We equip commercial gyms and want a seated abdominal crunch machine with its own weight stack.
Members sit, bend forward at the waist against resistance, and change settings between sets without staff.

1. Volume is 400 machines a year.
2. Users weigh up to 135 kg. The seat must carry 1,350 N anywhere on its pad without yielding or tipping the machine, which stands loose on a level floor.
3. The full load is 60 to 80 kg, chosen quickly without tools. Steps are at most 3 kg up to 20 kg, and at most 5 kg above.
4. The body bends through at least 50 degrees about the waist. With the full load, the chest feels 250 to 550 N, growing by at least a third over the movement.
5. Let go anywhere, at any setting, the machine returns to its start by itself.
6. Both ends of the movement are cushioned, and take a user's 1,350 N leaning on the chest support.
7. The seat adjusts through at least 100 mm in steps of 25 mm or less. The foot support adjusts through at least 150 mm in steps of 60 mm or less, and holds the feet down.
8. It fits in 1.2 by 1.5 m at its longest setting, and is at most 1.6 m high, to keep the room open to view.
9. It is put together on site under a 2.4 m ceiling, without lifting gear.
10. It survives 100,000 lifts of the full load without a crack.
11. An 8 mm finger cannot reach into the end stops.
12. It lives indoors, with sweat and daily wiping with disinfectant.
13. Cost matters: this is a middle-priced product, sturdy but not a showpiece.

We have a general steel fabrication and machine shop. Regular suppliers cover castings, forgings, plastics, rubber, upholstery, springs, coating, plating and catalogue hardware.

The designer's answer:

**A resistance that grows**

The user's waist has to lie on the pivot axis and the chest is about 300 mm above it, so I make the lever 298 mm long. A 70 kg stack pulls 70.2 × 9.81 = 689 N in the cable.

The simplest drive is a round wheel on the lever's shaft. With the cable at a radius of 173 mm it gives 689 × 173 / 298 = 400 N at the chest, but that stays flat, and I need growth of a third. A cam cut to a free curve would grow, but its groove could not be spun. So I keep the wheel round and mount it 73 mm off centre. Over a 60 degree swing the cable's moment arm grows from 132 to 213 mm. The chest force goes from 689 × 132 / 298 = 305 N to 689 × 213 / 298 = 492 N, and the stack rises 180 mm.

The cam turns in a plane 84 mm in front of the stack's centre line. Two pulleys could carry the cable across, but one is enough if I turn it 52 degrees out of the tower's plane. Its pitch diameter of 106.8 mm then spans the whole offset. The price is that the cable's lower end wanders sideways as the cam turns. With the pulley 1,346 mm up, the free run is about 600 mm and the cable stays within 4 degrees of vertical. A lower pulley would make that angle larger. With the pulley's bracket above it, the tower comes to 1,455 mm. The pulley's root is 102 mm, 21 diameters of the 4.8 mm cable.

**A stack that goes together in a low room**

Small plates alone would give fine steps, but would take 29 castings. Large ones alone are too coarse at the light end. I use nine plates of 2.31 kg above ten of 4.54 kg, all 27.5 mm thick, under a top plate fixed to a drilled stem. A 9.5 mm pin goes through a plate's groove into the stem. Its knob holds by a magnet.

Guide rods are usually dropped in from above. Rods 1,412 mm long over a tower of 1,455 mm would need 2.87 m of room. Mine stand in the base, lean back 6 degrees while the plates slide on, and swing upright into sockets that are open at the back.

**Frame, pivot and stops**

The tower is one bent rectangular tube on a flat base. A short outrigger takes its stance from 51 to 229 mm in front of the stack. A floor link and a cross member tie it to the seat frame, and bolted flanges let it travel in parts. Where the bolts of these flanges cross a tube, welded sleeves stop them from crushing it.

The lever's shaft runs in two pillow blocks on a post. At the end of a lift the cable pulls up 400 mm to one side of this post and the roller, on a lever now 77 degrees from upright, pushes down with 492 × sin 77° = 479 N, 440 mm to the other: 689 × 0.40 + 479 × 0.44 = about 485 N·m, on every repetition. The frame's 2.7 mm wall would see about 85 MPa. With a 4.76 mm wall it is about 57 MPa, and weld life goes roughly with the cube of stress. The saddle under the post is as thick.

A stop arm on the lever's hub meets a rubber buffer at each end, 160 mm from the shaft. A leaning user puts 1,350 × 298 / 160 = 2,514 N on it. With that user at the roller's far end, the 34.9 mm shaft sees (1,350 × 619 + 2,514 × 87) / 4,182 = 252 MPa at its bearing, so it is S355. A folded guard closes round arm and buffers.

**Seat and feet**

A friction clamp depends on how hard each member tightens it. I use square tubes, which cannot turn, in acetal liners, with spring-loaded pins in drilled holes. The seat has seven holes at 20 mm and the footrest five at 47 mm. A 12.7 mm pin bears on the seat post's wall at 1,350 / (12.7 × 2.7) = 39 MPa. Foot bars and rollers share one carriage, so one setting moves both.

**Making 400 a year**

Frame tubes are mild steel, sawn, drilled in jigs, MIG welded and powder coated. They ask for stock sections and plain cuts. Hoop and lever are mandrel bent, with generous radii. The tubes that run inside the liners are chromed, as are the rollers' collars and the shaft. The shaft is turned undersize, so that the chrome brings it to size, and is masked where its hub is then welded on; paint covers these places. The frame's flanges and the stop bracket's two filler pieces are laser cut; saddle, stop bracket, cable keeper and guard are also folded, with holes clear of the bends. The cam is two spun dishes, welded back to back so that their flared rims form the groove.

Weight plates are sand cast iron with 1.5 degrees of draft, machined on their faces so that the stem's holes line up. Shaft, stem, pins, knobs and collars are turned, as is the acetal pulley; 400 a year hardly repay a mould. Roller foam is moulded round a pin, then glued on sawn PVC cores. Vinyl is cut flat, then gathered on the rollers and stapled under the seat's plywood. The pull pins' springs are coiled to my drawing. I buy bearings, buffers, bushes, liners, the finished cable, plugs and fasteners.

**Order of assembly**

Outrigger, link and seat frame are bolted to the tower, then the pivot post to the cross member and the pulley, with the cable laid in its groove, in its bracket. The stack goes on its leaning rods, is swung up and bolted. Pillow blocks and buffers follow. The lever's shaft slides in from the seat side, then come the guard, the keyed flange, the cam and the cable's eye. Footrest, foot rollers and seat come last. Finally the pin is tried in every plate.

**Check against the brief**

1. Volume: met; no process here needs more than 400 a year.
2. Seat: tipping met, strength to be tested. 1,350 N on the pad's rear corner, 193 mm behind the post and 158 mm beside it, bends the post's drilled and slotted section at about 150 MPa. The plate on top of the post is stressed most at the post's corners, and a simple sum doesn't settle that. The pad's rear edge lies inside the end of the floor rail. The side edge overhangs the rail by 138 mm, 186 N·m, against 540 N·m from the stack alone.
3. Load: met, 70.2 kg in steps of 2.31 and 4.54 kg; the fine steps reach about 25 kg.
4. Movement: met, 60 degrees, 305 to 492 N, growth of 61%. The lever's weight takes a little off the end value.
5. Return: to be tested. The bare top plate pulls back with about 8.6 N·m at the far end, while I estimate that lever and cam weigh forward with 6.7. Friction has to stay inside that difference of 1.9 N·m, or the top plate must be made heavier.
6. End stops: to be tested. The buffer's load is 5% under the 2,650 N I specify, and the supplier must confirm that rating.
7. Adjustment: met, 120 mm in 20 mm steps and 188 mm in 47 mm steps; rollers hold the feet. At the last hole the foot bars are only about 15 mm off the floor, and play in the liners may take 5 mm of that. The liners also need a supplier's sheet.
8. Size: met, 1.01 by 1.32 m and 1.455 m high.
9. Ceiling: met, since the rods never rise above the tower. Lifting gear isn't needed either: the heaviest part, the welded tower, is about 21 kg, the plates go on one by one, and swinging them upright takes 689 × 0.26 × sin 6° = 19 N·m.
10. Life: to be tested. I estimate 240,000 lifts at the worst weld, where the head tube meets the post.
11. Fingers: to be tested at the end stops, missed at the stack, cable and cam. At the stops the gap is 3 mm round the hub and about 6 mm as its flat passes. The bend relief beside each buffer's flange would leave a slot 7.9 mm wide, hardly less than the finger, so a filler piece is welded into it. The stack, cable and cam remain open, which is this layout's main weakness for an unstaffed room. Fixed covers must close off all three before release, save a slot for the pin. Their shape and fixings have still to be worked out, round a cam whose rim swings out to 73 + 182.5 = 255.5 mm from the shaft and a cable that wanders sideways. The model doesn't have these covers.
12. Sweat and disinfectant: the finishes are still to be tested. A bare shaft would need wiping with oil, and daily disinfectant would take that oil off, so the shaft is chromed outside its welds. Blackening would keep rust off the rollers' collars no longer than its oil lasts, so they are chromed too. The cable bolt and the pulley's circlip are still blackened, the top plate's spring pin is only oiled, and the pillow blocks' inner rings are bare; all of these must be ordered in a finish or a steel that needs no oil.
13. Cost: not costed.

design.py (build123d, millimetres) builds the pieces and their assembly, and ends with product, the parts list, where each made piece names the folder of its shop programs. Its other words: bodies: what moves as one, the first standing still; joins: how the copies of a body hold; joints: a tree, each at 0 in the pose drawn; after: joints that move first; holds_by: the pair that keeps a setting, or hand, or load; stops: copies that meet at the end of a range; couples: gears, screws, belts and cables; springs: their two ends; cables: drawn only; order: each copy with the way it comes from, and how far; show: about six seconds of the product at work; comes_out: pulls right out; seat: steadied by a rider; carries: the load of its use; yearly: how many are made in a year; spec: the ratings, loads, sizes and flows of such a product; turn: leaves its place by turning. Part 1 of 2:

FILE: design.py
"""Seated abdominal machine: a chest lever turns an off-centre cam, whose cable lifts a weight stack."""
from math import acos, atan2, cos, degrees, radians, sin, sqrt, tan

from build123d import *


# Stock
INCH = 25.4
SQ, INNER, SLEEVE = 1.75 * INCH, 1.5 * INCH, 1.875 * INCH  # frame tube; the tube that slides, and its lined sleeve, smooth inside at its seam
FLAT_W, FLAT_H = 2.625 * INCH, 1.5 * INCH  # floor tube
WALL, CORNER = 2.7, 4  # of all square and flat tubes but the pivot post
SHEET, PLATE, THICK, HEAVY = 3.04, 4.76, 6.35, 7.94
BOLT_HOLE, SMALL_HOLE, VENT = 11, 9, 5  # for M10 and M8
CRUSH_D, CRUSH_WALL, CRUSH_HOLE = 0.625 * INCH, 2.4, 16  # sleeves, welded in and dressed flush, keep bolts from crushing a tube

# Tower
TOWER_W, TOWER_H = 562, 1455
HOOP_W, HOOP_D, HOOP_R = 1.375 * INCH, 3.5 * INCH, 115
BASE_L, BASE_W = 572, 4 * INCH
LEG_X, CEILING = TOWER_W / 2 - HOOP_W, TOWER_H - HOOP_W  # inner faces of the hoop
PLACARD_X, PLACARD_H = 36, 134
SOCKET_D, SOCKET_L, SOCKET_CUT = 1.25 * INCH, 24, 2

# Floor frame
LINK_X, OUTRIGGER_L = 36, 173
FLANGE_L, FLANGE_H, FLANGE_PITCH = 124, 42, 101
SEAT_Y, FLOOR_FROM, FLOOR_TO = 750, -40, 462
LINK_L = SEAT_Y - FLAT_W / 2 - BASE_W / 2 - 2 * PLATE
PIVOT_X, PIVOT_Z = 205, 684
CROSS_Y, CROSS_Z = -40, 280
LEG_FLANGE_W, LEG_FLANGE_H, LEG_PITCH = 3 * INCH, 102, 76
STUB_Z = CROSS_Z + 3
BRACE_Z, BRACE_SLOPE = 178, 40

# Pivot post
POST_Y, SADDLE_L, SADDLE_PITCH = 316, 190, 116
POST_WALL, POST_CORNER = 4.76, 6  # a heavy wall, on fillets of 4 at its foot: every lift bends the post
SADDLE_T, SADDLE_R, SADDLE_LEG, SADDLE_PLAY = PLATE, PLATE, 40, 0.75
BLOCK_Y, BLOCK_H, BLOCK_L, BLOCK_W, BLOCK_FOOT, BLOCK_PITCH, BLOCK_HOLE = (95, 312), 47.6, 167, 48, 18, 127, 15.5  # UCP207-22 pillow blocks
RING_D, RING_L, RING_SHORT, RING_GRUB = 46.1, 42.9, 17.5, 6.5  # their inner rings
POST_Z, DECK_Z = CROSS_Z + SQ / 2 + SADDLE_T, PIVOT_Z - BLOCK_H - HEAVY
DECK_FROM, DECK_TO = BLOCK_Y[0] - 26, POST_Y + SQ / 2

# Lever stop and its guard
STOP_ARM, STOP_W, STOP_R, STOP_LEG, STOP_APEX = 160, 80, 15, 76, 234
BUFFER_D, BUFFER_H, BUFFER_Z, BUFFER_STUD, BUFFER_HOLE = 75, 25, 61, 37, 13
ARM_T, ARM_W, ARM_L = 1.5 * INCH, 2.5 * INCH, 161
GUARD_T, GUARD_R, GUARD_Z, GUARD_LEG, GUARD_MOUTH = 1.52, 1.6, 101, 89, (42, 22)
GUARD_SLOT, GUARD_SCREW, GUARD_HOLE = 26, 27, 7
GUARD_GAP = 3  # to what turns: too narrow for a finger

# Weight stack
STACK_X, ROD_GAP, ROD_D, ROD_L, ROD_HOLE = -38, 100, 0.75 * INCH, 1412, 20
ROD_Z, ROD_TIP, ROD_BOLT_HOLE, ROD_TILT = WALL + 3, 2, 6.6, 6  # each rod hangs on its bolt, with its foot in the base
BUMPER_D, BUMPER_H = 2 * INCH, 25
WEIGHT_T, WEIGHT_EDGE, DRAFT = 27.5, 3, 1.5
LARGE, SMALL, TOP = (187, 136, WEIGHT_T, 10), (150, 91, WEIGHT_T, 8), (144, 64, 47, 7)  # width, depth, height, corner
LARGE_COUNT, SMALL_COUNT, PINNED = 10, 9, 6
GROOVE_W, GROOVE_H, GROOVE_END, TROUGH = 0.5 * INCH, 13, 6, 1
SCALLOP_R, SCALLOP_UP, SCALLOP_Y, SCALLOP_RAMP = 15.5, 6, 44, 17  # room for the pin's knob under the lowest small plate
BUSH_HOLE, BUSH_BORE, BUSH_LIP, LIP_HOLE, LIP_DEEP = 23, 19.5, 27, 28, 4
STEM_D, STEM_HOLE, STEM_FIT, STEM_TIP, STEM_POINT, STEM_TAPER = 0.875 * INCH, 25, 22.5, 14, 10, 12
STEM_TAP, STEM_CORE, STEM_THREAD, STEM_DRILL = 12, 10.2, 25, 28
SPRING_PIN, SPRING_PIN_L, SPRING_PIN_Z = 8, 50, 11
PIN_D, PIN_L, PIN_HOLE, PIN_Z, PIN_THREAD = 0.375 * INCH, 125, 10.2, 6.8, 12
PIN_NOSE = (3.5, 7.5)  # a side, and long: it finds the stem's hole from the floor of the groove
PIN_PITCH = 27.6  # of the stem's holes: a plate with its paint
KNOB_D, KNOB_NECK, KNOB_L, KNOB_HEAD = 1.25 * INCH, 25, 42, 9
MAGNET_D, MAGNET_T, MAGNET_POCKET = 20, 5, 20.5
KNOB_THREAD, RELIEF, RELIEF_D = 20, 2.5, 6.2
STACK_Z = FLAT_H + BUMPER_H
LEVELS = [STACK_Z + k * WEIGHT_T for k in range(LARGE_COUNT + SMALL_COUNT)]
TOP_Z = LEVELS[-1] + WEIGHT_T
PIN_LEVELS = [TOP_Z + PIN_Z - k * PIN_PITCH for k in range(1, len(LEVELS) + 1)]
STEM_Z = STACK_Z - STEM_TIP
STEM_L = TOP_Z + TOP[2] - STEM_Z
ROD_X = (STACK_X - ROD_GAP / 2, STACK_X + ROD_GAP / 2)

# Pulley and cable
CABLE_D, CABLE_BOLT_L, CABLE_BOLT_OUT = 4.8, 45, 30
PULLEY_D, PULLEY_ROOT, PULLEY_W, PULLEY_GROOVE, PULLEY_FLANK = 114, 102, 20, 3, 20
PULLEY_Z, PULLEY_TURN, PULLEY_R = 1346, 52, (PULLEY_ROOT + CABLE_D) / 2
BEARING_BORE, BEARING_D, BEARING_W, PULLEY_SEAT, PULLEY_BORE = 10, 30, 9, 29.9, 24  # 6200 ball bearing
CLIP_T, CLIP_GROOVE, CLIP_SLOT = 1.2, 31.4, 1.3  # DIN 472 circlip
CHEEK_GAP, CHEEK_FRONT, CHEEK_BACK, CHEEK_LOW, CHEEK_CUT = 25, 58, 78, 69, 38
KEEPER_AT, KEEPER_R, KEEPER_ANGLE, KEEPER_L = 29, 3.5, 64, 44  # its tongue passes the rim at half the cable's diameter
SPACER_D, SPACER_BORE, SPACER_L = 0.625 * INCH, 10.2, (CHEEK_GAP - BEARING_W) / 2 - 0.2  # the bolt draws the cheeks onto them

# Cam and lever
CAM_D, CAM_FLAT, CAM_T, CAM_BEND, CAM_FLARE = 365, 167, 1.9, 4, 45
CAM_OFFSET, CAM_ANGLE, CAM_SQUARE, RIVET_HOLE = 73, 60, 48, 6.2
CAM_Y = -2 * PULLEY_R * sin(radians(PULLEY_TURN))
CAM_R = CAM_FLAT + sqrt((CAM_BEND + CAM_T + CABLE_D / 2) ** 2 - (CAM_BEND + CAM_T) ** 2)  # of the cable in its groove
STUD_D, STUD_FROM, STUD_TO, STUD_THREAD, STUD_ANGLE, SLOT_W, SLOT_TO, EYE_T = 0.4375 * INCH, 137, 186, 14, -130, 11.4, 170.5, 3
EYE_BEND, EYE_SET, EYE_SHANK = 9, 26, 25  # the eye's shank is set toward the groove, in line with the cable
HUB_FLANGE_D, HUB_FLANGE_T, HUB_FLANGE_BOSS, HUB_FLANGE_BORE, RECESS_D, RECESS = 3.75 * INCH, 12.7, 2 * INCH, 30, 40, 12.5
SHAFT_D, STEP_D, STEP_L, SHAFT_THREAD, SHAFT_DRILL = 1.375 * INCH, HUB_FLANGE_BORE - 0.03, 60, 21, 25
KEY_W, KEY_H, KEY_L, KEYWAY_L, KEY_DEEP, KEY_HIGH = 8, 7, 50, 50.2, 4, 3.3  # DIN 6885 key
HUB_D, HUB_UP, HUB_HOLE, HUB_WELD = 3.5 * INCH, 36, 35, 8  # the shaft is welded in at both ends of the hub
LEVER_Y, LEVER_L, LEVER_R, LEVER_REACH, LEAN, SWING = 380, 298, 110, 175, 17, 60
HUB_Y, HUB_L = DECK_TO + HEAVY + GUARD_GAP, GUARD_Z - HEAVY - 2 * GUARD_GAP
STEP_Z = RECESS + 1  # the shaft ends short, so that its bolt draws the flange onto the shoulder
SHAFT_L = HUB_Y + HUB_L - HUB_WELD - CAM_Y - CAM_T - STEP_Z

# Rollers
AXLE_D, AXLE_WALL, AXLE_HOLE, AXLE_SEAT = 0.875 * INCH, 3, 23, 22.5
CHEST_D, CHEST_WALL, CHEST_HOLE, CHEST_SEAT, AXLE_IN = 1.25 * INCH, 4.76, 32.5, 32, 20  # welded on both sides of the lever's end
COLLAR, CHEST_COLLAR = (1.875 * INCH, AXLE_HOLE), (2.125 * INCH, CHEST_HOLE)  # flange and bore
COLLAR_T, COLLAR_WALL, COLLAR_L, COLLAR_SCREW = 3, 6, 14, 8.5
CORE_WALL = 6  # of the rigid tube in each roller
ROLLER_D, ROLLER_EDGE, CHEST_L, FOOT_L = 100, 17, 350, 274
VINYL, GATHER, GATHER_IN, PLEATS, SEAM = 1, 3, 1.5, 12, 10

# Seat
SLEEVE_TOP, SEAT_POST_L, SEAT_LOW, PLUNGER_Z, STOP_BOLT_Z = 393, 310, 420, 329, 350
OVERRUN = 2  # seat and footrest pass their end holes by so much before they stop
SEAT_STEP, SEAT_HOLES, SEAT_SET, SEAT_SLOT = 20, 7, 2, 0.375 * INCH
SEAT_L, SEAT_W, SEAT_CORNER, SEAT_EDGE, SEAT_BACK, SEAT_LAP = 300, 340, 40, 20, 55, 20
STAPLE_PITCH = 20
BOARD_T, FOAM_T, TEE_HOLE, SEAT_PLATE, SEAT_BOLTS = 18, 50, 9.8, (210, 150), (170, 110)
SEAT_Z, SEAT_TRAVEL = SEAT_LOW + SEAT_SET * SEAT_STEP, (SEAT_HOLES - 1) * SEAT_STEP
STOP_BOLT_HOLE = 8.5

# Liners of the seat sleeve and the carriage
GLIDE_W, GLIDE_BORE, GLIDE_L, GLIDE_Z = 42.1, 38.45, 30, 265
BUTTON_D, BUTTON_H, BUTTON_AT, BUTTON_HOLE = 10, 0.7, 22, 10.4

# Pull pins
BOSS_D, BOSS_L, BOSS_FLOOR, BOSS_HOLE, INDEX_HOLE = 0.875 * INCH, 27, 24, 7.7, 13
PLUNGER_D, PLUNGER_TIP, PLUNGER_SHOULDER, PLUNGER_GUIDE, PLUNGER_STEM, PLUNGER_THREAD, PLUNGER_TRAVEL = 0.5 * INCH, 12, 8, 10, 7.5, 10, 8.5
PLUNGER_RELIEF, PLUNGER_RELIEF_D = 2, 4.6
SPRING_D, SPRING_WIRE, SPRING_COILS, SPRING_FREE, SPRING_L = 12.3, 0.9, 4, 23, BOSS_FLOOR - PLUNGER_SHOULDER
PULL_D, PULL_H, PULL_EDGE, PULL_SKIRT, PULL_BORE, PULL_TAP, PULL_DRILL = 33, 16, 10, 10, 23.5, 11.5, 13

# Footrest; lengths run down its slope from the seat sleeve
RAIL_Z, RAIL_SLOPE, RAIL_FROM = 141, 9, 70
MOUTH, SOCKET_BOLTS = 247, (110, 210)
CARRIAGE_L, CARRIAGE_PIN, FOOT_STEP, FOOT_HOLES = 232, 72, 47, 5
BAR_L, TREAD_L, TREAD_W, TREAD_T, TREAD_R, TREAD_END = 312, 235, 34, 1, 8, 8
STRUT_AT, STRUT_ANGLE, STRUT_L, STRUT_OVER = 204, 51, 212, 30
FOOT_LEG, FOOT_LEG_H, FOOT_PLATE = 2.25 * INCH, 134, (2.5 * INCH, 230)
FOOT_TRAVEL = (FOOT_HOLES - 1) * FOOT_STEP
FOOT_END = FOOT_TRAVEL + 2 * OVERRUN  # the carriage meets the leg; the rail's weld has room
RAIL_TO = MOUTH + CARRIAGE_L + FOOT_END + SLEEVE / 2 * tan(radians(RAIL_SLOPE))

# Bought fasteners: across flats, head height, nut height
HEXAGON = {6: (10, 4, 5.2), 8: (13, 5.3, 6.8), 10: (16, 6.4, 8.4), 12: (18, 7.5, 10.8), 14: (21, 8.8, 12.8)}
WASHER_T, SMALL_WASHER_T, BIG_WASHER_T = 2, 1.6, 2.5

UPWARD = (Align.CENTER, Align.CENTER, Align.MIN)
DOWNWARD = (Align.CENTER, Align.CENTER, Align.MAX)


def tube(w, h, length, start=0, end=0, wall=WALL, corner=CORNER):
    """Tube along x, w wide and h high; start and end slant its cuts."""
    with BuildPart() as stock:
        with BuildSketch(Plane.YZ.offset(-h)):
            RectangleRounded(w, h, corner)
            RectangleRounded(w - 2 * wall, h - 2 * wall, corner - wall, mode=Mode.SUBTRACT)
        extrude(amount=length + 2 * h)
        split(bisect_by=Plane.YZ.rotated((0, start, 0)))
        split(bisect_by=Plane(Pos(length, 0, 0) * Rot(0, 90 + end, 0)), keep=Keep.BOTTOM)
    return stock.part


def ring(outside, bore, length):
    with BuildPart() as stock:
        Cylinder(outside / 2, length, align=UPWARD)
        Hole(bore / 2)
    return stock.part


def crush_sleeve(length):
    return ring(CRUSH_D, CRUSH_D - 2 * CRUSH_WALL, length)


def flat(length, width, thickness, corner, holes=(), d=BOLT_HOLE):
    with BuildPart() as plate:
        with BuildSketch():
            RectangleRounded(length, width, corner)
            if holes:
                with Locations(*holes):
                    Circle(d / 2, mode=Mode.SUBTRACT)
        extrude(amount=thickness)
    return plate.part


def fold(width, thickness, radius, angle, leg):
    """A flange that leaves the sheet's edge along x and folds up."""
    with BuildPart() as flange:
        with BuildLine(Plane.XZ):
            bend = JernArc((0, 0), (1, 0), radius + thickness, angle)
        with BuildSketch(Plane.YZ):
            Rectangle(width, thickness, align=(Align.CENTER, Align.MIN))
        sweep()
        end = flange.faces().filter_by(GeomType.PLANE).sort_by(lambda f: -f.normal_at().dot(bend % 1))[0]
        extrude(end, amount=leg)
    return flange.part


def across(*places):
    """Places for holes along y."""
    return Locations(*[Pos(x, 0, z) * Rot(90, 0, 0) for x, z in places])


# Tower

def make_base():
    with BuildPart() as base:
        add(tube(BASE_W, FLAT_H, BASE_L))
        with Locations(*[(BASE_L / 2 + x, 0, FLAT_H / 2) for x in (*ROD_X, STACK_X)]):  # the stem's point enters the third when the stack is dropped
            Hole(ROD_HOLE / 2, 2 * WALL)
        with across(*[(BASE_L / 2 + LINK_X + s * FLANGE_PITCH / 2, (FLANGE_H - FLAT_H) / 2) for s in (-1, 1)]):
            Hole(CRUSH_HOLE / 2)
    return base.part


def make_base_sleeve():
    return crush_sleeve(BASE_W)


def make_base_cap():
    return flat(FLAT_H, BASE_W, SHEET, CORNER)


def make_hoop():
    x, top = (TOWER_W - HOOP_W) / 2, TOWER_H - HOOP_W / 2
    with BuildPart() as hoop:
        with BuildLine(Plane.XZ):
            FilletPolyline((-x, FLAT_H), (-x, top), (x, top), (x, FLAT_H), radius=HOOP_R)
        with BuildSketch(Plane.XY.offset(FLAT_H)):
            with Locations((-x, 0)):
                RectangleRounded(HOOP_W, HOOP_D, CORNER)
                RectangleRounded(HOOP_W - 2 * WALL, HOOP_D - 2 * WALL, CORNER - WALL, mode=Mode.SUBTRACT)
        sweep()
        with Locations(*[Pos(x, 0, STUB_Z + s * LEG_PITCH / 2) * Rot(0, 90, 0) for s in (-1, 1)]):
            Hole(CRUSH_HOLE / 2, HOOP_W)
    return hoop.part


def make_leg_sleeve():
    return crush_sleeve(HOOP_W)


def make_placard():
    with BuildPart() as placard:
        with BuildSketch() as outline:
            Rectangle(LEG_X - PLACARD_X, PLACARD_H, align=Align.MAX)
            fillet(outline.vertices().sort_by_distance((0, 0, 0))[0], HOOP_R - HOOP_W / 2)
        extrude(amount=SHEET)
    return placard.part


def make_rod_socket():
    """Open at the back, so that the rod swings in"""
    with BuildPart() as socket:
        add(ring(SOCKET_D, ROD_D, SOCKET_L))
        split(bisect_by=Plane.XZ.offset(SOCKET_CUT))
        with across((0, SOCKET_L / 2)):
            Hole(6 / 2)  # M6
    return socket.part


def make_pulley_cheek():
    top = CEILING - PULLEY_Z
    with BuildPart() as cheek:
        with BuildSketch() as outline:
            Polygon((-CHEEK_BACK, -CHEEK_LOW), (CHEEK_FRONT, -CHEEK_LOW), (CHEEK_FRONT, top), (CHEEK_CUT - CHEEK_BACK, top), (-CHEEK_BACK, top - CHEEK_CUT), align=None)
            chamfer(outline.vertices().group_by(Axis.Y)[0], 8)
            Circle(10.5 / 2, mode=Mode.SUBTRACT)
        extrude(amount=SHEET)
    return cheek.part


def make_cable_keeper():
    """The web between the cheeks; its tongue stands close over the pulley's rim."""
    with BuildPart() as keeper:
        Box(CHEEK_FRONT + KEEPER_AT, CHEEK_GAP, SHEET, align=(Align.MAX, Align.CENTER, Align.MIN))
        add(fold(CHEEK_GAP, SHEET, KEEPER_R, KEEPER_ANGLE, KEEPER_L))
    return keeper.part


# Floor and seat frame

def make_floor_flange():
    return flat(FLANGE_L, FLANGE_H, PLATE, 5, [(s * FLANGE_PITCH / 2, 0) for s in (-1, 1)])


def make_outrigger():
    return tube(FLAT_W, FLAT_H, OUTRIGGER_L)


def make_floor_link():
    with BuildPart() as link:
        add(tube(FLAT_W, FLAT_H, LINK_L))
        with Locations((LINK_L / 2, 0, -FLAT_H / 2)):
            Hole(VENT / 2, 2 * WALL)
    return link.part


def make_floor_rail():
    with BuildPart() as rail:
        add(tube(FLAT_W, FLAT_H, FLOOR_TO - FLOOR_FROM))
        with across(*[(LINK_X - FLOOR_FROM + s * FLANGE_PITCH / 2, (FLANGE_H - FLAT_H) / 2) for s in (-1, 1)]):
            Hole(CRUSH_HOLE / 2)
    return rail.part


def make_rail_sleeve():
    return crush_sleeve(FLAT_W)


def make_rail_cap():
    return flat(FLAT_H, FLAT_W, SHEET, CORNER)


def make_seat_sleeve():
    with BuildPart() as sleeve:
        add(tube(SLEEVE, SLEEVE, SLEEVE_TOP - FLAT_H))
        with Locations((PLUNGER_Z - FLAT_H, 0, 0)):  # the pull pin goes in through the far wall
            Hole(INDEX_HOLE / 2)
        with across((STOP_BOLT_Z - FLAT_H, 0)):
            Hole(STOP_BOLT_HOLE / 2)
        with Locations((SLEEVE_TOP - BUTTON_AT - FLAT_H, 0, -SLEEVE / 2), Pos(GLIDE_Z - BUTTON_AT - FLAT_H, SLEEVE / 2, 0) * Rot(90, 0, 0)):
            Hole(BUTTON_HOLE / 2, 2 * WALL)
    return sleeve.part


def make_plunger_boss():
    with BuildPart() as boss:
        add(ring(BOSS_D, BOSS_HOLE, BOSS_L))
        Cylinder(INDEX_HOLE / 2, BOSS_FLOOR, align=UPWARD, mode=Mode.SUBTRACT)
    return boss.part


def make_plunger_pin():
    """The spring presses on its shoulder; the end of its guide stops the pull."""
    with BuildPart() as pin:
        with Locations((0, 0, -PLUNGER_TIP)):
            for d, top in ((PLUNGER_D, PLUNGER_SHOULDER), (PLUNGER_GUIDE, BOSS_FLOOR - PLUNGER_TRAVEL), (PLUNGER_STEM, BOSS_L), (PLUNGER_RELIEF_D, BOSS_L + PLUNGER_RELIEF)):
                Cylinder(d / 2, PLUNGER_TIP + top, align=UPWARD)
        with Locations((0, 0, BOSS_L + PLUNGER_RELIEF)):
            Cylinder(6 / 2, PLUNGER_THREAD - PLUNGER_RELIEF, align=UPWARD)  # M6
        ends = pin.edges().filter_by(GeomType.CIRCLE).sort_by(Axis.Z)
        chamfer([ends[0], ends[-1]], 1)
    return pin.part


def make_plunger_knob():
    """It rests on the boss, and its skirt covers the gap that opens there."""
    with BuildPart() as knob:
        with Locations((0, 0, PULL_H)):
            Cylinder(PULL_D / 2, PULL_H + PULL_SKIRT, align=DOWNWARD)
        fillet(knob.edges().sort_by(Axis.Z)[-1], PULL_EDGE)
        Cylinder(PULL_BORE / 2, PULL_SKIRT, align=DOWNWARD, mode=Mode.SUBTRACT)
        Cylinder(6 / 2, PULL_TAP, align=UPWARD, mode=Mode.SUBTRACT)  # M6
        Cylinder(5 / 2, PULL_DRILL, align=UPWARD, mode=Mode.SUBTRACT)
    return knob.part


def make_plunger_spring():
    return ring(SPRING_D, SPRING_D - 2 * SPRING_WIRE, SPRING_L)


BRACE_L = (BRACE_Z - FLAT_H) / sin(radians(BRACE_SLOPE))


def make_brace():
    with BuildPart() as brace:
        add(tube(INNER, INNER, BRACE_L, -BRACE_SLOPE, 90 - BRACE_SLOPE))
        with Locations((BRACE_L / 2, 0, -INNER / 2)):
            Hole(VENT / 2, 2 * WALL)
    return brace.part


def make_rail_socket():
    with BuildPart() as socket:
        add(tube(SQ, SQ, MOUTH - OVERRUN, -RAIL_SLOPE))
        with across(*[(x, 0) for x in SOCKET_BOLTS]):
            Hole(BOLT_HOLE / 2)
    return socket.part


CROSS_L = SEAT_Y - SLEEVE / 2 - CROSS_Y
STUB_L = LEG_X - THICK - PIVOT_X - SQ / 2


def make_cross_member():
    with BuildPart() as member:
        add(tube(SQ, SQ, CROSS_L))
        with across(*[(POST_Y - CROSS_Y + s * SADDLE_PITCH / 2, 0) for s in (-1, 1)]):
            Hole(CRUSH_HOLE / 2)
    return member.part


def make_saddle_sleeve():
    return crush_sleeve(SQ)


def make_stub():
    return tube(FLAT_W, FLAT_H, STUB_L)

def make_leg_flange():
    return flat(LEG_FLANGE_H, LEG_FLANGE_W, THICK, 8, [(s * LEG_PITCH / 2, 0) for s in (-1, 0, 1)])  # the middle hole vents the stub


# Pivot post

SADDLE_FLAT = SQ + 2 * SADDLE_PLAY - 2 * SADDLE_R

def make_saddle():
    with BuildPart() as saddle:
        Box(SADDLE_FLAT, SADDLE_L, SADDLE_T, align=UPWARD)
        with PolarLocations(SADDLE_FLAT / 2, 2):
            add(fold(SADDLE_L, SADDLE_T, SADDLE_R, 90, SADDLE_LEG))
        with Locations(*[Pos(0, s * SADDLE_PITCH / 2, SADDLE_T + SQ / 2) * Rot(0, 90, 0) for s in (-1, 1)]):
            Hole(BOLT_HOLE / 2)
        Hole(VENT / 2)
    return saddle.part


def make_pivot_post():
    return tube(SQ, SQ, DECK_Z - POST_Z, wall=POST_WALL, corner=POST_CORNER)


def make_head_tube():
    return tube(SQ, SQ, DECK_TO - DECK_FROM - SQ)


DECK_Y = (DECK_FROM + DECK_TO) / 2
DECK_HOLES = [(s * BLOCK_PITCH / 2, y - DECK_Y) for y in BLOCK_Y for s in (-1, 1)]


def make_bearing_deck():
    return flat(BLOCK_L + 6, DECK_TO - DECK_FROM, HEAVY, 8, DECK_HOLES, BLOCK_HOLE)


# The stop lies about the shaft, with x along the middle of the stop arm's swing
STOP_FOLD = ARM_T / 2 + BUFFER_H - STOP_R
STOP_EDGES = [Rot(0, 0, s * SWING / 2) * Pos(STOP_ARM, s * STOP_FOLD) * Rot(0, 0, s * 90) for s in (1, -1)]
BUFFER_SEATS = [edge * Pos(STOP_R, 0, BUFFER_Z) * Rot(0, -90, 0) for edge in STOP_EDGES]
GUARD_FROM, GUARD_TO, GUARD_OUT = STOP_ARM - STOP_W / 2 - HEAVY, STOP_ARM + STOP_W / 2 + 4, STOP_FOLD + STOP_R + HEAVY - GUARD_R


def stop_outline(*corners):
    """The same at both ends of the swing; a corner is so far along the stop arm, and so far outside it."""
    far, rest = [[(Rot(0, 0, s * SWING / 2) * Pos(along, s * out)).position for along, out in (GUARD_MOUTH, (GUARD_FROM, GUARD_OUT), *corners)] for s in (-1, 1)]
    return [*far, Vector(STOP_APEX, 0), *rest[::-1]]


def stop_base():
    near, relief = STOP_ARM - STOP_W / 2, STOP_FOLD - HEAVY / 2
    with BuildSketch() as base:
        Polygon(*stop_outline((GUARD_FROM, relief), (near, relief), (near, STOP_FOLD), (near + STOP_W, STOP_FOLD)), align=None)
    return base.sketch


def make_stop_bracket():
    with BuildPart() as bracket:
        extrude(stop_base(), amount=HEAVY, dir=(0, 0, 1))
        with Locations(*STOP_EDGES):
            add(fold(STOP_W, HEAVY, STOP_R, 90, STOP_LEG))
        with Locations(*BUFFER_SEATS):
            Hole(BUFFER_HOLE / 2, 2 * HEAVY)
            with Locations((GUARD_SCREW, 0)):
                Hole(6 / 2, 2 * HEAVY)  # M6
    return bracket.part


def make_stop_filler():
    """Welded into the bend relief beside a buffer's flange, which would almost let a finger in"""
    with BuildPart() as filler:
        Box(HEAVY - 0.2, GUARD_OUT - STOP_FOLD + HEAVY / 2, HEAVY, align=UPWARD)
    return filler.part


GUARD_CORNERS = stop_outline((GUARD_TO, GUARD_OUT))
GUARD_EDGES = [Plane((a + b) / 2, (b - a).cross(Vector(0, 0, 1))).location for a, b in zip(GUARD_CORNERS, GUARD_CORNERS[1:])]
GUARD_WALLS = [(b - a).length - GUARD_T for a, b in zip(GUARD_CORNERS, GUARD_CORNERS[1:])]
GUARD_STUD = GUARD_Z + GUARD_T - BUFFER_Z


def make_stop_guard():
    """A pan over the stop arm and the buffers; its slots pass their nuts"""
    with BuildPart() as guard:
        with BuildSketch():
            Polygon(*GUARD_CORNERS, align=None)
        extrude(amount=GUARD_T)
        for edge, wall in zip(GUARD_EDGES, GUARD_WALLS):
            with Locations(edge):
                add(fold(wall, GUARD_T, GUARD_R, 90, GUARD_LEG))
        with BuildSketch(*[Plane(edge * Pos(STOP_R, 0, GUARD_STUD) * Rot(0, 90, 0)) for edge in STOP_EDGES]):
            SlotCenterPoint((-GUARD_LEG / 2, 0), (0, 0), GUARD_SLOT)
            with Locations((GUARD_SCREW, 0)):
                Circle(GUARD_HOLE / 2)
        extrude(amount=2 * HEAVY, mode=Mode.SUBTRACT)
    return guard.part


# Weight stack

def make_guide_rod():
    with BuildPart() as rod:
        Cylinder(ROD_D / 2, ROD_L, align=UPWARD)
        chamfer(rod.edges().filter_by(GeomType.CIRCLE), ROD_TIP)
        with across((0, CEILING - SOCKET_L / 2 - ROD_Z)):
            Hole(ROD_BOLT_HOLE / 2)
    return rod.part


def make_bumper():
    return ring(BUMPER_D, ROD_HOLE, BUMPER_H)


def weight_block(width, depth, height, corner):
    with BuildPart() as block:
        with BuildSketch():
            RectangleRounded(width, depth, corner)
        extrude(amount=height, taper=DRAFT)
        fillet(block.faces().sort_by(Axis.Z)[-1].edges(), WEIGHT_EDGE)
    return block.part


def scallop():
    """Cast into the top of a large plate, on the user's side."""
    with BuildPart() as hollow:
        with BuildSketch(Plane.XY.offset(WEIGHT_T + SCALLOP_UP)):
            Polygon((0, SCALLOP_Y - SCALLOP_RAMP), (2, SCALLOP_Y - SCALLOP_RAMP), (SCALLOP_R, SCALLOP_Y), (SCALLOP_R, LARGE[1]), (0, LARGE[1]), align=None)
        revolve(axis=Axis((0, 0, WEIGHT_T + SCALLOP_UP), (0, 1, 0)))
    return hollow.part


def rod_holes(height):
    """Their recesses take the bushes' barbs, and the flanges of the bushes below."""
    with BuildPart() as holes:
        with GridLocations(ROD_GAP, 0, 2, 1):
            Cylinder(BUSH_HOLE / 2, height, align=UPWARD)
            Cylinder(LIP_HOLE / 2, LIP_DEEP, align=UPWARD)
    return holes.part


def groove_end(size):
    """The pin's groove runs through a small plate, and stops inside a large one."""
    return -size[1] / 2 + (GROOVE_END + GROOVE_W / 2 if size == LARGE else -GROOVE_W)


def weight(size):
    roof = GROOVE_H - GROOVE_W / 2
    with BuildPart() as plate:
        add(weight_block(*size))
        add(rod_holes(WEIGHT_T), mode=Mode.SUBTRACT)
        Hole(STEM_HOLE / 2)
        with BuildSketch(Plane.XZ.offset(-groove_end(size))):
            SlotCenterToCenter(2 * roof, GROOVE_W, rotation=90)
        extrude(amount=-size[1] - GROOVE_W, mode=Mode.SUBTRACT)
        with Locations((0, groove_end(size), roof)):
            Cylinder(GROOVE_W / 2, roof, align=DOWNWARD, mode=Mode.SUBTRACT)
            Sphere(GROOVE_W / 2, mode=Mode.SUBTRACT)
    return plate.part


def make_large_plate():
    with BuildPart() as plate:
        add(weight(LARGE))
        add(scallop(), mode=Mode.SUBTRACT)
    return plate.part


def make_small_plate():
    with BuildPart() as plate:
        add(weight(SMALL))
        with across((0, WEIGHT_T + GROOVE_W / 2 - TROUGH)):
            Hole(GROOVE_W / 2)
    return plate.part


def make_top_plate():
    with BuildPart() as plate:
        add(weight_block(*TOP))
        add(rod_holes(TOP[2]), mode=Mode.SUBTRACT)
        Hole(STEM_FIT / 2)
        with across((0, SPRING_PIN_Z)):
            Hole(SPRING_PIN / 2)
    return plate.part


def make_stem():
    with BuildPart() as stem:
        Cylinder(STEM_D / 2, STEM_L, align=UPWARD)
        chamfer(stem.edges().sort_by(Axis.Z)[0], (STEM_D - STEM_POINT) / 2, STEM_TAPER, reference=stem.faces().sort_by(Axis.Z)[0])
        with across(*[(0, z - STEM_Z) for z in PIN_LEVELS]):
            Hole(PIN_HOLE / 2)
        with across((0, TOP_Z + SPRING_PIN_Z - STEM_Z)):
            Hole(SPRING_PIN / 2)
        with Locations((0, 0, STEM_L)):
            Hole(STEM_TAP / 2, STEM_THREAD)  # M12, for the cable bolt
            Hole(STEM_CORE / 2, STEM_DRILL)
    return stem.part


def threaded_pin(d, length, thread, neck, nose=(1, 1)):
    """A pin below z = 0; above, a neck and an M8 thread."""
    with BuildPart() as pin:
        Cylinder(d / 2, length, align=DOWNWARD)
        Cylinder(neck / 2, thread, align=UPWARD)
        with Locations((0, 0, RELIEF)):
            Cylinder(8 / 2, thread - RELIEF, align=UPWARD)
        chamfer(pin.edges().sort_by(Axis.Z)[-1], 1)
        chamfer(pin.edges().sort_by(Axis.Z)[0], *nose, reference=pin.faces().sort_by(Axis.Z)[0])
    return pin.part


def make_selector_pin():
    return threaded_pin(PIN_D, PIN_L + MAGNET_T, PIN_THREAD, RELIEF_D, PIN_NOSE)


def make_pin_knob():
    with BuildPart() as knob:
        with BuildSketch(Plane.XZ):
            Polygon((0, 0), (KNOB_NECK / 2, 0), (KNOB_NECK / 2, KNOB_L - KNOB_HEAD - 5), (KNOB_D / 2, KNOB_L - KNOB_HEAD), (KNOB_D / 2, KNOB_L - 1), (KNOB_D / 2 - 1, KNOB_L), (0, KNOB_L), align=None)
        revolve()
        Cylinder(MAGNET_POCKET / 2, MAGNET_T, align=UPWARD, mode=Mode.SUBTRACT)
        Cylinder(8 / 2, KNOB_THREAD, align=UPWARD, mode=Mode.SUBTRACT)  # M8
        Cylinder(6.8 / 2, KNOB_THREAD + 4, align=UPWARD, mode=Mode.SUBTRACT)
    return knob.part


# Drive

def make_pulley():
    centre, flank = PULLEY_ROOT / 2 + PULLEY_GROOVE, radians(PULLEY_FLANK)
    low = (centre - PULLEY_GROOVE * sin(flank), PULLEY_GROOVE * cos(flank))
    high = (PULLEY_D / 2, low[1] + (PULLEY_D / 2 - low[0]) * tan(flank))
    with BuildPart() as pulley:
        Cylinder(PULLEY_D / 2, PULLEY_W)
        with BuildSketch(Plane.XZ):
            with Locations((centre, 0)):
                Circle(PULLEY_GROOVE)
            Polygon((low[0], -low[1]), (high[0], -high[1]), high, low, align=None)
        revolve(mode=Mode.SUBTRACT)
        Hole(PULLEY_BORE / 2)
        with Locations((0, 0, -BEARING_W / 2)):
            Cylinder(PULLEY_SEAT / 2, PULLEY_W, align=UPWARD, mode=Mode.SUBTRACT)
        with Locations((0, 0, BEARING_W / 2)):
            Cylinder(CLIP_GROOVE / 2, CLIP_SLOT, align=UPWARD, mode=Mode.SUBTRACT)
    return pulley.part


def make_pulley_spacer():
    return ring(SPACER_D, SPACER_BORE, SPACER_L)


CAM_BOLTS = [(x * CAM_SQUARE / 2, y * CAM_SQUARE / 2) for x in (-1, 1) for y in (-1, 1)]
CAM_LIP = (CAM_D / 2 - CAM_FLAT - (CAM_BEND + CAM_T) * sin(radians(CAM_FLARE))) / cos(radians(CAM_FLARE))


def cam_dish(side):
    """One half of the cam; the two flared rims form the cable's groove."""
    with BuildPart() as dish:
        with BuildSketch(Plane.XZ):
            with BuildLine():
                web = Line((RIVET_HOLE / 2, 0), (CAM_FLAT, 0))
                bend = JernArc(web @ 1, (1, 0), CAM_BEND + CAM_T, CAM_FLARE)
                PolarLine(bend @ 1, CAM_LIP, CAM_FLARE)
                offset(amount=CAM_T, side=Side.LEFT)
            make_face()
        revolve()
        with Locations(*[(x - CAM_OFFSET, y) for x, y in CAM_BOLTS]):
            Hole(BOLT_HOLE / 2)
        with BuildSketch():
            with PolarLocations((STUD_FROM + SLOT_TO) / 2, 1, side * STUD_ANGLE):
                SlotCenterToCenter(SLOT_TO - STUD_FROM, SLOT_W)
        extrude(amount=20, mode=Mode.SUBTRACT)
    return dish.part


def make_front_dish():
    return cam_dish(1)


def make_rear_dish():
    return cam_dish(-1)


def make_anchor_stud():
    return threaded_pin(STUD_D, STUD_TO - STUD_FROM, STUD_THREAD, 8)  # no relief: the cable's eye bears on a plain neck


def make_shaft():
    with BuildPart() as shaft:
        Cylinder(STEP_D / 2, STEP_L, align=UPWARD)
        with Locations((0, 0, STEP_L)):
            Cylinder(SHAFT_D / 2, SHAFT_L - STEP_L, align=UPWARD)
        rims = shaft.edges().filter_by(GeomType.CIRCLE).group_by(Axis.Z)
        chamfer(rims[0], 1)
        chamfer(rims[1].sort_by(SortBy.RADIUS)[-1], 0.5)
        with BuildSketch(Plane.YZ.offset(STEP_D / 2 - KEY_DEEP)):
            with Locations((0, STEP_L / 2)):
                SlotOverall(KEYWAY_L, KEY_W, rotation=90)
        extrude(amount=KEY_DEEP, mode=Mode.SUBTRACT)
        Hole(8 / 2, SHAFT_THREAD)  # M8
        Hole(6.8 / 2, SHAFT_DRILL)
    return shaft.part


def make_end_washer():
    return ring(RECESS_D - 2, SMALL_HOLE, THICK)


def make_shaft_flange():
    with BuildPart() as flange:
        Cylinder(HUB_FLANGE_D / 2, HUB_FLANGE_T, align=UPWARD)
        Cylinder(HUB_FLANGE_BOSS / 2, STEP_Z + STEP_L, align=UPWARD)
        Hole(HUB_FLANGE_BORE / 2)
        chamfer(flange.edges().group_by(Axis.Z)[-1].sort_by(SortBy.RADIUS)[0], 0.5)
        Hole(RECESS_D / 2, RECESS)
        Box(HUB_FLANGE_BORE / 2 + KEY_HIGH, KEY_W, STEP_Z + STEP_L, align=(Align.MIN, Align.CENTER, Align.MIN), mode=Mode.SUBTRACT)
        with Locations(*CAM_BOLTS):
            Hole(10 / 2)  # M10
    return flange.part


def make_lever_hub():
    """Round, so that it turns close in the guard's mouth; the lever and the stop arm are welded on its flats"""
    with BuildPart() as hub:
        with BuildSketch():
            Circle(HUB_D / 2)
            Rectangle(HUB_D, 2 * HUB_UP, mode=Mode.INTERSECT)
        extrude(amount=HUB_L)
        Hole(HUB_HOLE / 2)
    return hub.part


def make_stop_arm():
    """It meets the buffers, and balances a third of the lever's weight"""
    with BuildPart() as arm:
        Box(ARM_T, ARM_W, ARM_L, align=DOWNWARD)
    return arm.part


def make_lever():
    with BuildPart() as lever:
        with BuildLine(Plane.YZ):
            FilletPolyline((0, HUB_UP), (0, LEVER_L), (LEVER_REACH, LEVER_L), radius=LEVER_R)
        with BuildSketch(Plane.XY.offset(HUB_UP)):
            RectangleRounded(SQ, SQ, CORNER)
            RectangleRounded(SQ - 2 * WALL, SQ - 2 * WALL, CORNER - WALL, mode=Mode.SUBTRACT)
        sweep()
    return lever.part


def make_lever_end():
    return flat(SQ, SQ, HEAVY, CORNER, [(0, 0)], CHEST_SEAT)


# Rollers

CHEST_AXLE_L = AXLE_IN + CHEST_L + 2 * COLLAR_L + 4
FOOT_AXLE_L = INNER + 2 * FOOT_L + 4 * COLLAR_L


def make_chest_axle():
    return ring(CHEST_D, CHEST_D - 2 * CHEST_WALL, CHEST_AXLE_L)


def make_foot_axle():
    return ring(AXLE_D, AXLE_D - 2 * AXLE_WALL, FOOT_AXLE_L)


def collar(flange, bore):
    hub = bore / 2 + COLLAR_WALL
    with BuildPart() as part:
        Cylinder(flange / 2, COLLAR_T, align=UPWARD)
        Cylinder(hub, COLLAR_L, align=UPWARD)
        chamfer(part.edges().sort_by(Axis.Z)[-1], 1)
        Hole(bore / 2)
        with Locations(Pos(0, hub, COLLAR_SCREW) * Rot(-90, 0, 0)):
            Hole(5 / 2, hub)  # M5
    return part.part


def make_collar():
    return collar(*COLLAR)


def make_chest_collar():
    return collar(*CHEST_COLLAR)


def roller_core(length, bore):
    with BuildPart() as core:
        Cylinder(bore / 2 + CORE_WALL, length - 2 * GATHER)
        Hole(bore / 2)
    return core.part


def roller_foam(length, hole):
    """Firm closed-cell EVA."""
    with BuildPart() as foam:
        Cylinder(ROLLER_D / 2 - VINYL, length - 2 * GATHER)
        fillet(foam.edges().filter_by(GeomType.CIRCLE), ROLLER_EDGE - VINYL)
        Hole(hole / 2)
    return foam.part


def roller_cover(length, bore):
    """A vinyl sleeve; its ends are gathered in pleats, cemented to the core and clamped against it by the collars."""
    with BuildPart() as cover:
        Cylinder(ROLLER_D / 2, length)
        fillet(cover.edges().filter_by(GeomType.CIRCLE), ROLLER_EDGE)
        add(roller_foam(length, bore), mode=Mode.SUBTRACT)
        Hole(bore / 2 + GATHER_IN)
        with BuildSketch(Plane.YZ, mode=Mode.PRIVATE) as creases:
            with GridLocations(0, length, 1, 2):
                RegularPolygon(GATHER - VINYL, 4)
        with PolarLocations(bore / 4, PLEATS):
            add(extrude(creases.sketch, amount=ROLLER_D / 2, mode=Mode.PRIVATE), mode=Mode.SUBTRACT)
    return cover.part


def make_chest_core():
    return roller_core(CHEST_L, CHEST_HOLE)


def make_chest_foam():
    return roller_foam(CHEST_L, CHEST_HOLE + 2 * CORE_WALL)


def make_chest_cover():
    return roller_cover(CHEST_L, CHEST_HOLE)


def make_foot_core():
    return roller_core(FOOT_L, AXLE_HOLE)


def make_foot_foam():
    return roller_foam(FOOT_L, AXLE_HOLE + 2 * CORE_WALL)


def make_foot_cover():
    return roller_cover(FOOT_L, AXLE_HOLE)


# Seat

SEAT_SLOT_X = [SEAT_POST_L - SEAT_LOW + STOP_BOLT_Z - (SEAT_TRAVEL + s * (SEAT_TRAVEL + 2 * OVERRUN + 8 - SEAT_SLOT)) / 2 for s in (1, -1)]
SEAT_SCREWS = [(x * SEAT_BOLTS[0] / 2, y * SEAT_BOLTS[1] / 2) for x in (-1, 1) for y in (-1, 1)]


def make_seat_post():
    with BuildPart() as post:
        add(tube(INNER, INNER, SEAT_POST_L))
        with Locations(*[(SEAT_POST_L - SEAT_LOW + PLUNGER_Z - k * SEAT_STEP, 0, INNER / 2) for k in range(SEAT_HOLES)]):
            Hole(INDEX_HOLE / 2, 2 * WALL)
        with BuildSketch(Plane.XZ):
            with Locations((sum(SEAT_SLOT_X) / 2, 0)):
                SlotCenterToCenter(SEAT_SLOT_X[1] - SEAT_SLOT_X[0], SEAT_SLOT)
        extrude(amount=INNER, both=True, mode=Mode.SUBTRACT)
    return post.part


def make_seat_plate():
    return flat(*SEAT_PLATE, HEAVY, 15, SEAT_SCREWS, SMALL_HOLE)


def make_seat_board():
    return flat(SEAT_L, SEAT_W, BOARD_T, SEAT_CORNER, SEAT_SCREWS, TEE_HOLE)


def cushion(skin, height):
    with BuildPart() as pad:
        add(flat(SEAT_L + 2 * skin, SEAT_W + 2 * skin, height, SEAT_CORNER + skin))
        fillet(pad.faces().sort_by(Axis.Z)[-1].edges(), SEAT_EDGE + skin)
    return pad.part


def make_seat_foam():
    return cushion(0, FOAM_T)


def make_seat_cover():
    with BuildPart() as cover:
        with Locations((0, 0, -VINYL)):
            add(cushion(VINYL, BOARD_T + FOAM_T + 2 * VINYL))
            add(flat(SEAT_L - 2 * SEAT_LAP, SEAT_W - 2 * SEAT_LAP, VINYL, SEAT_CORNER - SEAT_LAP), mode=Mode.SUBTRACT)
        add(cushion(0, BOARD_T + FOAM_T), mode=Mode.SUBTRACT)
    return cover.part

# Footrest

def make_footrest_rail():
    with BuildPart() as rail:
        add(tube(INNER, INNER, RAIL_TO - RAIL_FROM, 0, -RAIL_SLOPE))
        with across(*[(x - RAIL_FROM, 0) for x in SOCKET_BOLTS]):
            Hole(BOLT_HOLE / 2)
        with Locations(*[(MOUTH + CARRIAGE_PIN - RAIL_FROM + k * FOOT_STEP, 0, INNER / 2) for k in range(FOOT_HOLES)]):
            Hole(INDEX_HOLE / 2, 2 * WALL)
    return rail.part

def make_footrest_leg():
    return tube(FOOT_LEG, FOOT_LEG, FOOT_LEG_H)


def make_foot_plate():
    return flat(*FOOT_PLATE, PLATE, 6, [(0, 0)])  # the hole drains the leg


def make_carriage():
    with BuildPart() as sleeve:
        add(tube(SLEEVE, SLEEVE, CARRIAGE_L))
        with Locations((CARRIAGE_PIN, 0, 0)):  # the pull pin goes in from below
            Hole(INDEX_HOLE / 2)
        with Locations(*[(x, 0, -SLEEVE / 2) for x in (BUTTON_AT, CARRIAGE_L - BUTTON_AT)]):
            Hole(BUTTON_HOLE / 2, 2 * WALL)
    return sleeve.part


def make_foot_bar():
    return tube(SQ, SQ, BAR_L)


def make_tread():
    return flat(TREAD_L, TREAD_W, TREAD_T, TREAD_R)


def make_roller_strut():
    with BuildPart() as strut:
        add(tube(INNER, INNER, STRUT_L + STRUT_OVER, 90 - STRUT_ANGLE))
        with across((STRUT_L, 0)):
            Hole(AXLE_SEAT / 2)
    return strut.part


# Bought parts

def hexagon(flats, height):
    with BuildPart() as head:
        with BuildSketch():
            RegularPolygon(flats / 2, 6, major_radius=False)
        extrude(amount=height)
        Cone(flats / 2 + 1.25 * height, flats / 2, height, align=UPWARD, mode=Mode.INTERSECT)
    return head.part


def make_bolt(d, length):
    with BuildPart() as bolt:
        add(hexagon(*HEXAGON[d][:2]))
        Cylinder(d / 2, length, align=DOWNWARD)
    return bolt.part


def make_nut(d, collar=0):
    flats, _, height = HEXAGON[d]
    with BuildPart() as nut:
        add(hexagon(flats, height))
        if collar:
            with Locations((0, 0, height)):
                Cone(0.47 * flats, 0.4 * flats, collar, align=UPWARD)
        Hole(d / 2)
    return nut.part


def make_set_screw(d, length):
    with BuildPart() as screw:
        Cylinder(d / 2, length, align=DOWNWARD)
        with BuildSketch():
            RegularPolygon(d / 4, 6, major_radius=False)
        extrude(amount=-d / 2, mode=Mode.SUBTRACT)
    return screw.part


def make_tube_plug(w, h):
    with BuildPart() as plug:
        add(flat(h, w, 5, CORNER))
        fillet(plug.faces().sort_by(Axis.Z)[-1].edges(), 2)
        with BuildSketch():
            RectangleRounded(h - 2 * WALL, w - 2 * WALL, CORNER - WALL)
            Rectangle(h - 4 * WALL, w - 4 * WALL, mode=Mode.SUBTRACT)
        extrude(amount=-13)
    return plug.part


def make_axle_plug(bore):  # flush in the tube's end
    with BuildPart() as plug:
        Cylinder(bore / 2 + 0.05, 12, align=DOWNWARD)
        with Locations((0, 0, -2)):
            Cylinder(bore / 2 - 1.5, 10, align=DOWNWARD, mode=Mode.SUBTRACT)
    return plug.part


def make_rivet():
    with BuildPart() as rivet:
        with BuildSketch(Plane.XZ):
            with BuildLine():
                RadiusArc((0, 3.6), (5.25, 0), 5.63)
                Polyline((5.25, 0), (3, 0), (3, -2 * CAM_T), (5.25, -2 * CAM_T))
                RadiusArc((5.25, -2 * CAM_T), (0, -2 * CAM_T - 3.6), 5.63)
                Line((0, -2 * CAM_T - 3.6), (0, 3.6))
            make_face()
        revolve()
    return rivet.part


def make_pillow_block():
    with BuildPart() as housing:
        with BuildSketch():
            RectangleRounded(BLOCK_L, BLOCK_W, 14)
            with GridLocations(BLOCK_PITCH, 0, 2, 1):
                SlotOverall(21, 17, mode=Mode.SUBTRACT)
        extrude(amount=BLOCK_FOOT)
        with BuildSketch(Plane.XZ):
            Trapezoid(96, BLOCK_H, 86, align=(Align.CENTER, Align.MIN))
            with Locations((0, BLOCK_H)):
                Circle(45.4)
        extrude(amount=16.5, both=True)
        with across((0, BLOCK_H)):
            Hole(RING_D / 2 + 0.05)
        with Locations(Pos(0, 2, BLOCK_H) * Rot(90, 0, 0)):
            add(ring(RING_D + 2, RING_D - 1.9, 4))  # the balls
        with Locations(*[Pos(0, y, BLOCK_H) * Rot(90, 0, 0) for y in (-16.5, 16.5)]):
            Cylinder(33, 16, mode=Mode.SUBTRACT)
    return housing.part


GRUBS = [Pos(0, 0, RING_L - RING_GRUB) * Rot(0, 0, turn) * Rot(0, 90, 0) for turn in (30, 150)]


def make_pillow_block_ring():
    with BuildPart() as inner:
        add(ring(RING_D, SHAFT_D + 0.02, RING_L))
        with Locations((0, 0, RING_SHORT - 4.1 / 2)):
            add(ring(RING_D + 2, RING_D - 2, 4.1), mode=Mode.SUBTRACT)  # their track
        with Locations(*GRUBS):
            Cylinder(8 / 2, SHAFT_D, align=UPWARD, mode=Mode.SUBTRACT)
    return inner.part


def make_buffer_stud():
    with BuildPart() as stud:
        Cylinder(12 / 2, BUFFER_STUD, align=UPWARD)
        chamfer(stud.edges().group_by(Axis.Z)[-1], 1)
        Cylinder(BUFFER_D / 2 - 1, 2, align=DOWNWARD)
    return stud.part


def make_buffer():
    with BuildPart() as buffer:
        Cone(0.42 * BUFFER_D, BUFFER_D / 2, BUFFER_H, align=DOWNWARD)
        fillet(buffer.edges().group_by(Axis.Z)[0], 3)
        Cylinder(BUFFER_D / 2 - 1, 2, align=DOWNWARD, mode=Mode.SUBTRACT)
    return buffer.part


def make_glide():
    with BuildPart() as glide:
        with BuildSketch(Plane.YZ):
            RectangleRounded(GLIDE_W, GLIDE_W, CORNER - WALL)
            RectangleRounded(GLIDE_BORE, GLIDE_BORE, CORNER, mode=Mode.SUBTRACT)
        extrude(amount=GLIDE_L)
        with Locations((BUTTON_AT, 0, GLIDE_W / 2)):
            Cylinder(BUTTON_D / 2, BUTTON_H, align=UPWARD)
            with GridLocations(0, BUTTON_D + 4, 1, 2):  # the slits of its tongue
                Box(GLIDE_L, 1.5, 5, mode=Mode.SUBTRACT)
    return glide.part


def make_bush(height):
    bore, r, barb = BUSH_BORE / 2, BUSH_HOLE / 2 - 0.05, LIP_DEEP - height - 0.2
    with BuildPart() as bush:
        with BuildSketch(Plane.XZ):
            Polygon((bore, 1), (bore, barb - 2), (r - 0.3, barb - 2), (r + 0.45, barb), (r, barb), (r, 0), (BUSH_LIP / 2, 0), (BUSH_LIP / 2, 1), align=None)
        revolve()
        with Locations((0, 0, barb + 12)):
            with PolarLocations(0, 2, angular_range=180):
                Box(BUSH_LIP, 2, 15, align=DOWNWARD, mode=Mode.SUBTRACT)
    return bush.part


def make_spring_pin():
    with BuildPart() as pin:
        Cylinder(SPRING_PIN / 2, SPRING_PIN_L, align=DOWNWARD)
        chamfer(pin.edges().filter_by(GeomType.CIRCLE), 1.8, 0.75)
        Hole(SPRING_PIN / 2 - 1.5)
        Box(0.96, SPRING_PIN, SPRING_PIN_L, align=(Align.CENTER, Align.MAX, Align.MAX), mode=Mode.SUBTRACT)
    return pin.part


def make_circlip():
    with BuildPart() as clip:
        with BuildSketch():
            Circle(CLIP_GROOVE / 2)
            with Locations((0, -0.6)):
                Circle(CLIP_GROOVE / 2 - 2.4, mode=Mode.SUBTRACT)
            with Locations((0, -12.5)):
                Rectangle(13, 3)
            Rectangle(5.5, CLIP_GROOVE, align=(Align.CENTER, Align.MAX), mode=Mode.SUBTRACT)
            with Locations((-4.6, -12.7), (4.6, -12.7)):
                Circle(1, mode=Mode.SUBTRACT)
        extrude(amount=CLIP_T)
    return clip.part


def make_key():
    with BuildPart() as key:
        with BuildSketch():
            SlotOverall(KEY_L, KEY_W)
        extrude(amount=KEY_H)
    return key.part


SHANK = Pos(EYE_BEND, 0, EYE_T / 2) * Rot(0, EYE_SET, 0)


def make_cable_eye():
    with BuildPart() as eye:
        Cylinder(8.5, EYE_T, align=UPWARD)
        Box(EYE_BEND + 0.6, 12, EYE_T, align=(Align.MIN, Align.CENTER, Align.MIN))
        with Locations(SHANK):
            Box(7, 12, EYE_T, align=(Align.MIN, Align.CENTER, Align.CENTER))
        with Locations(SHANK * Pos(EYE_SHANK, 0, 0) * Rot(0, 90, 0)):
            Cylinder(4, EYE_SHANK - 4, align=DOWNWARD)
        Hole(8.4 / 2)
    return eye.part


def make_tee_nut():
    with BuildPart() as nut:  # its four prongs bite into the board
        Cylinder(11, 1.5, align=UPWARD)
        Cylinder(TEE_HOLE / 2, 13.5, align=DOWNWARD)
        Hole(8 / 2)
    return nut.part


def make_staple():
    with BuildPart() as staple:
        with Locations((0, 0, 0.65)):
            Box(12.8, 0.95, 10, align=DOWNWARD)
        Box(11.5, 0.95, 10, align=DOWNWARD, mode=Mode.SUBTRACT)
    return staple.part


# Places. Tubes lie along their own x; fasteners point down their own z.
TO_BACK, TO_FRONT, STANDING = Rot(0, 0, 90), Rot(0, 0, -90), Rot(0, -90, 0)
FACE_FRONT, FACE_BACK, FACE_RIGHT, FACE_LEFT, FACE_DOWN = Rot(90, 0, 0), Rot(-90, 0, 0), Rot(0, 90, 0), Rot(0, -90, 0), Rot(180, 0, 0)

AT_PULLEY = Pos(STACK_X, 0, PULLEY_Z) * Rot(0, 0, -PULLEY_TURN) * Pos(PULLEY_R, 0, 0) * FACE_FRONT
AT_FLANGE = Pos(PIVOT_X, CAM_Y, PIVOT_Z) * FACE_FRONT * Rot(0, 0, CAM_ANGLE)
AT_CAM = AT_FLANGE * Pos(CAM_OFFSET, 0, 0)
AT_SHAFT = AT_FLANGE * FACE_DOWN * Pos(0, 0, CAM_T + STEP_Z)
AT_END = AT_SHAFT * Pos(0, 0, RECESS - STEP_Z) * FACE_DOWN
AT_STUD = AT_CAM * Rot(0, 0, STUD_ANGLE) * Pos(STUD_TO, 0, 0) * FACE_RIGHT
AT_EYE = AT_STUD * TO_FRONT
AT_LEVER = Pos(PIVOT_X, LEVER_Y, PIVOT_Z) * Rot(0, -LEAN, 0)
AT_LEVER_END = AT_LEVER * Pos(0, LEVER_REACH, LEVER_L) * FACE_BACK
AT_CHEST = AT_LEVER_END * Pos(0, 0, HEAVY + 4 + COLLAR_L + CHEST_L / 2)
AT_STOP = Pos(PIVOT_X, DECK_TO, PIVOT_Z) * Rot(0, 90 - LEAN - SWING / 2, 0) * FACE_BACK
AT_RAIL = Pos(PIVOT_X - SLEEVE / 2, SEAT_Y, RAIL_Z) * Rot(0, -RAIL_SLOPE, 0) * Rot(0, 0, 180)
AT_CARRIAGE = AT_RAIL * Pos(MOUTH, 0, 0)
AT_STRUT = AT_CARRIAGE * Pos(STRUT_AT, 0, SLEEVE / 2) * Rot(0, STRUT_ANGLE - 180, 0)
AT_FOOT_AXLE = AT_STRUT * Pos(STRUT_L, 0, 0) * FACE_FRONT
AT_FOOT = Pos((AT_RAIL * Pos(RAIL_TO, 0, 0)).position.X - FOOT_LEG / 2, SEAT_Y, 0)
AT_SEAT = Pos(PIVOT_X + SEAT_BACK, SEAT_Y, SEAT_Z + HEAVY)
AT_PIN = Pos(STACK_X, SMALL[1] / 2, PIN_LEVELS[PINNED - 1]) * FACE_BACK
AT_BRACE = Pos(PIVOT_X + SLEEVE / 2, SEAT_Y, BRACE_Z) * Rot(0, BRACE_SLOPE, 0)

SOCKETS = [Pos(x, 0, CEILING - SOCKET_L) for x in ROD_X]
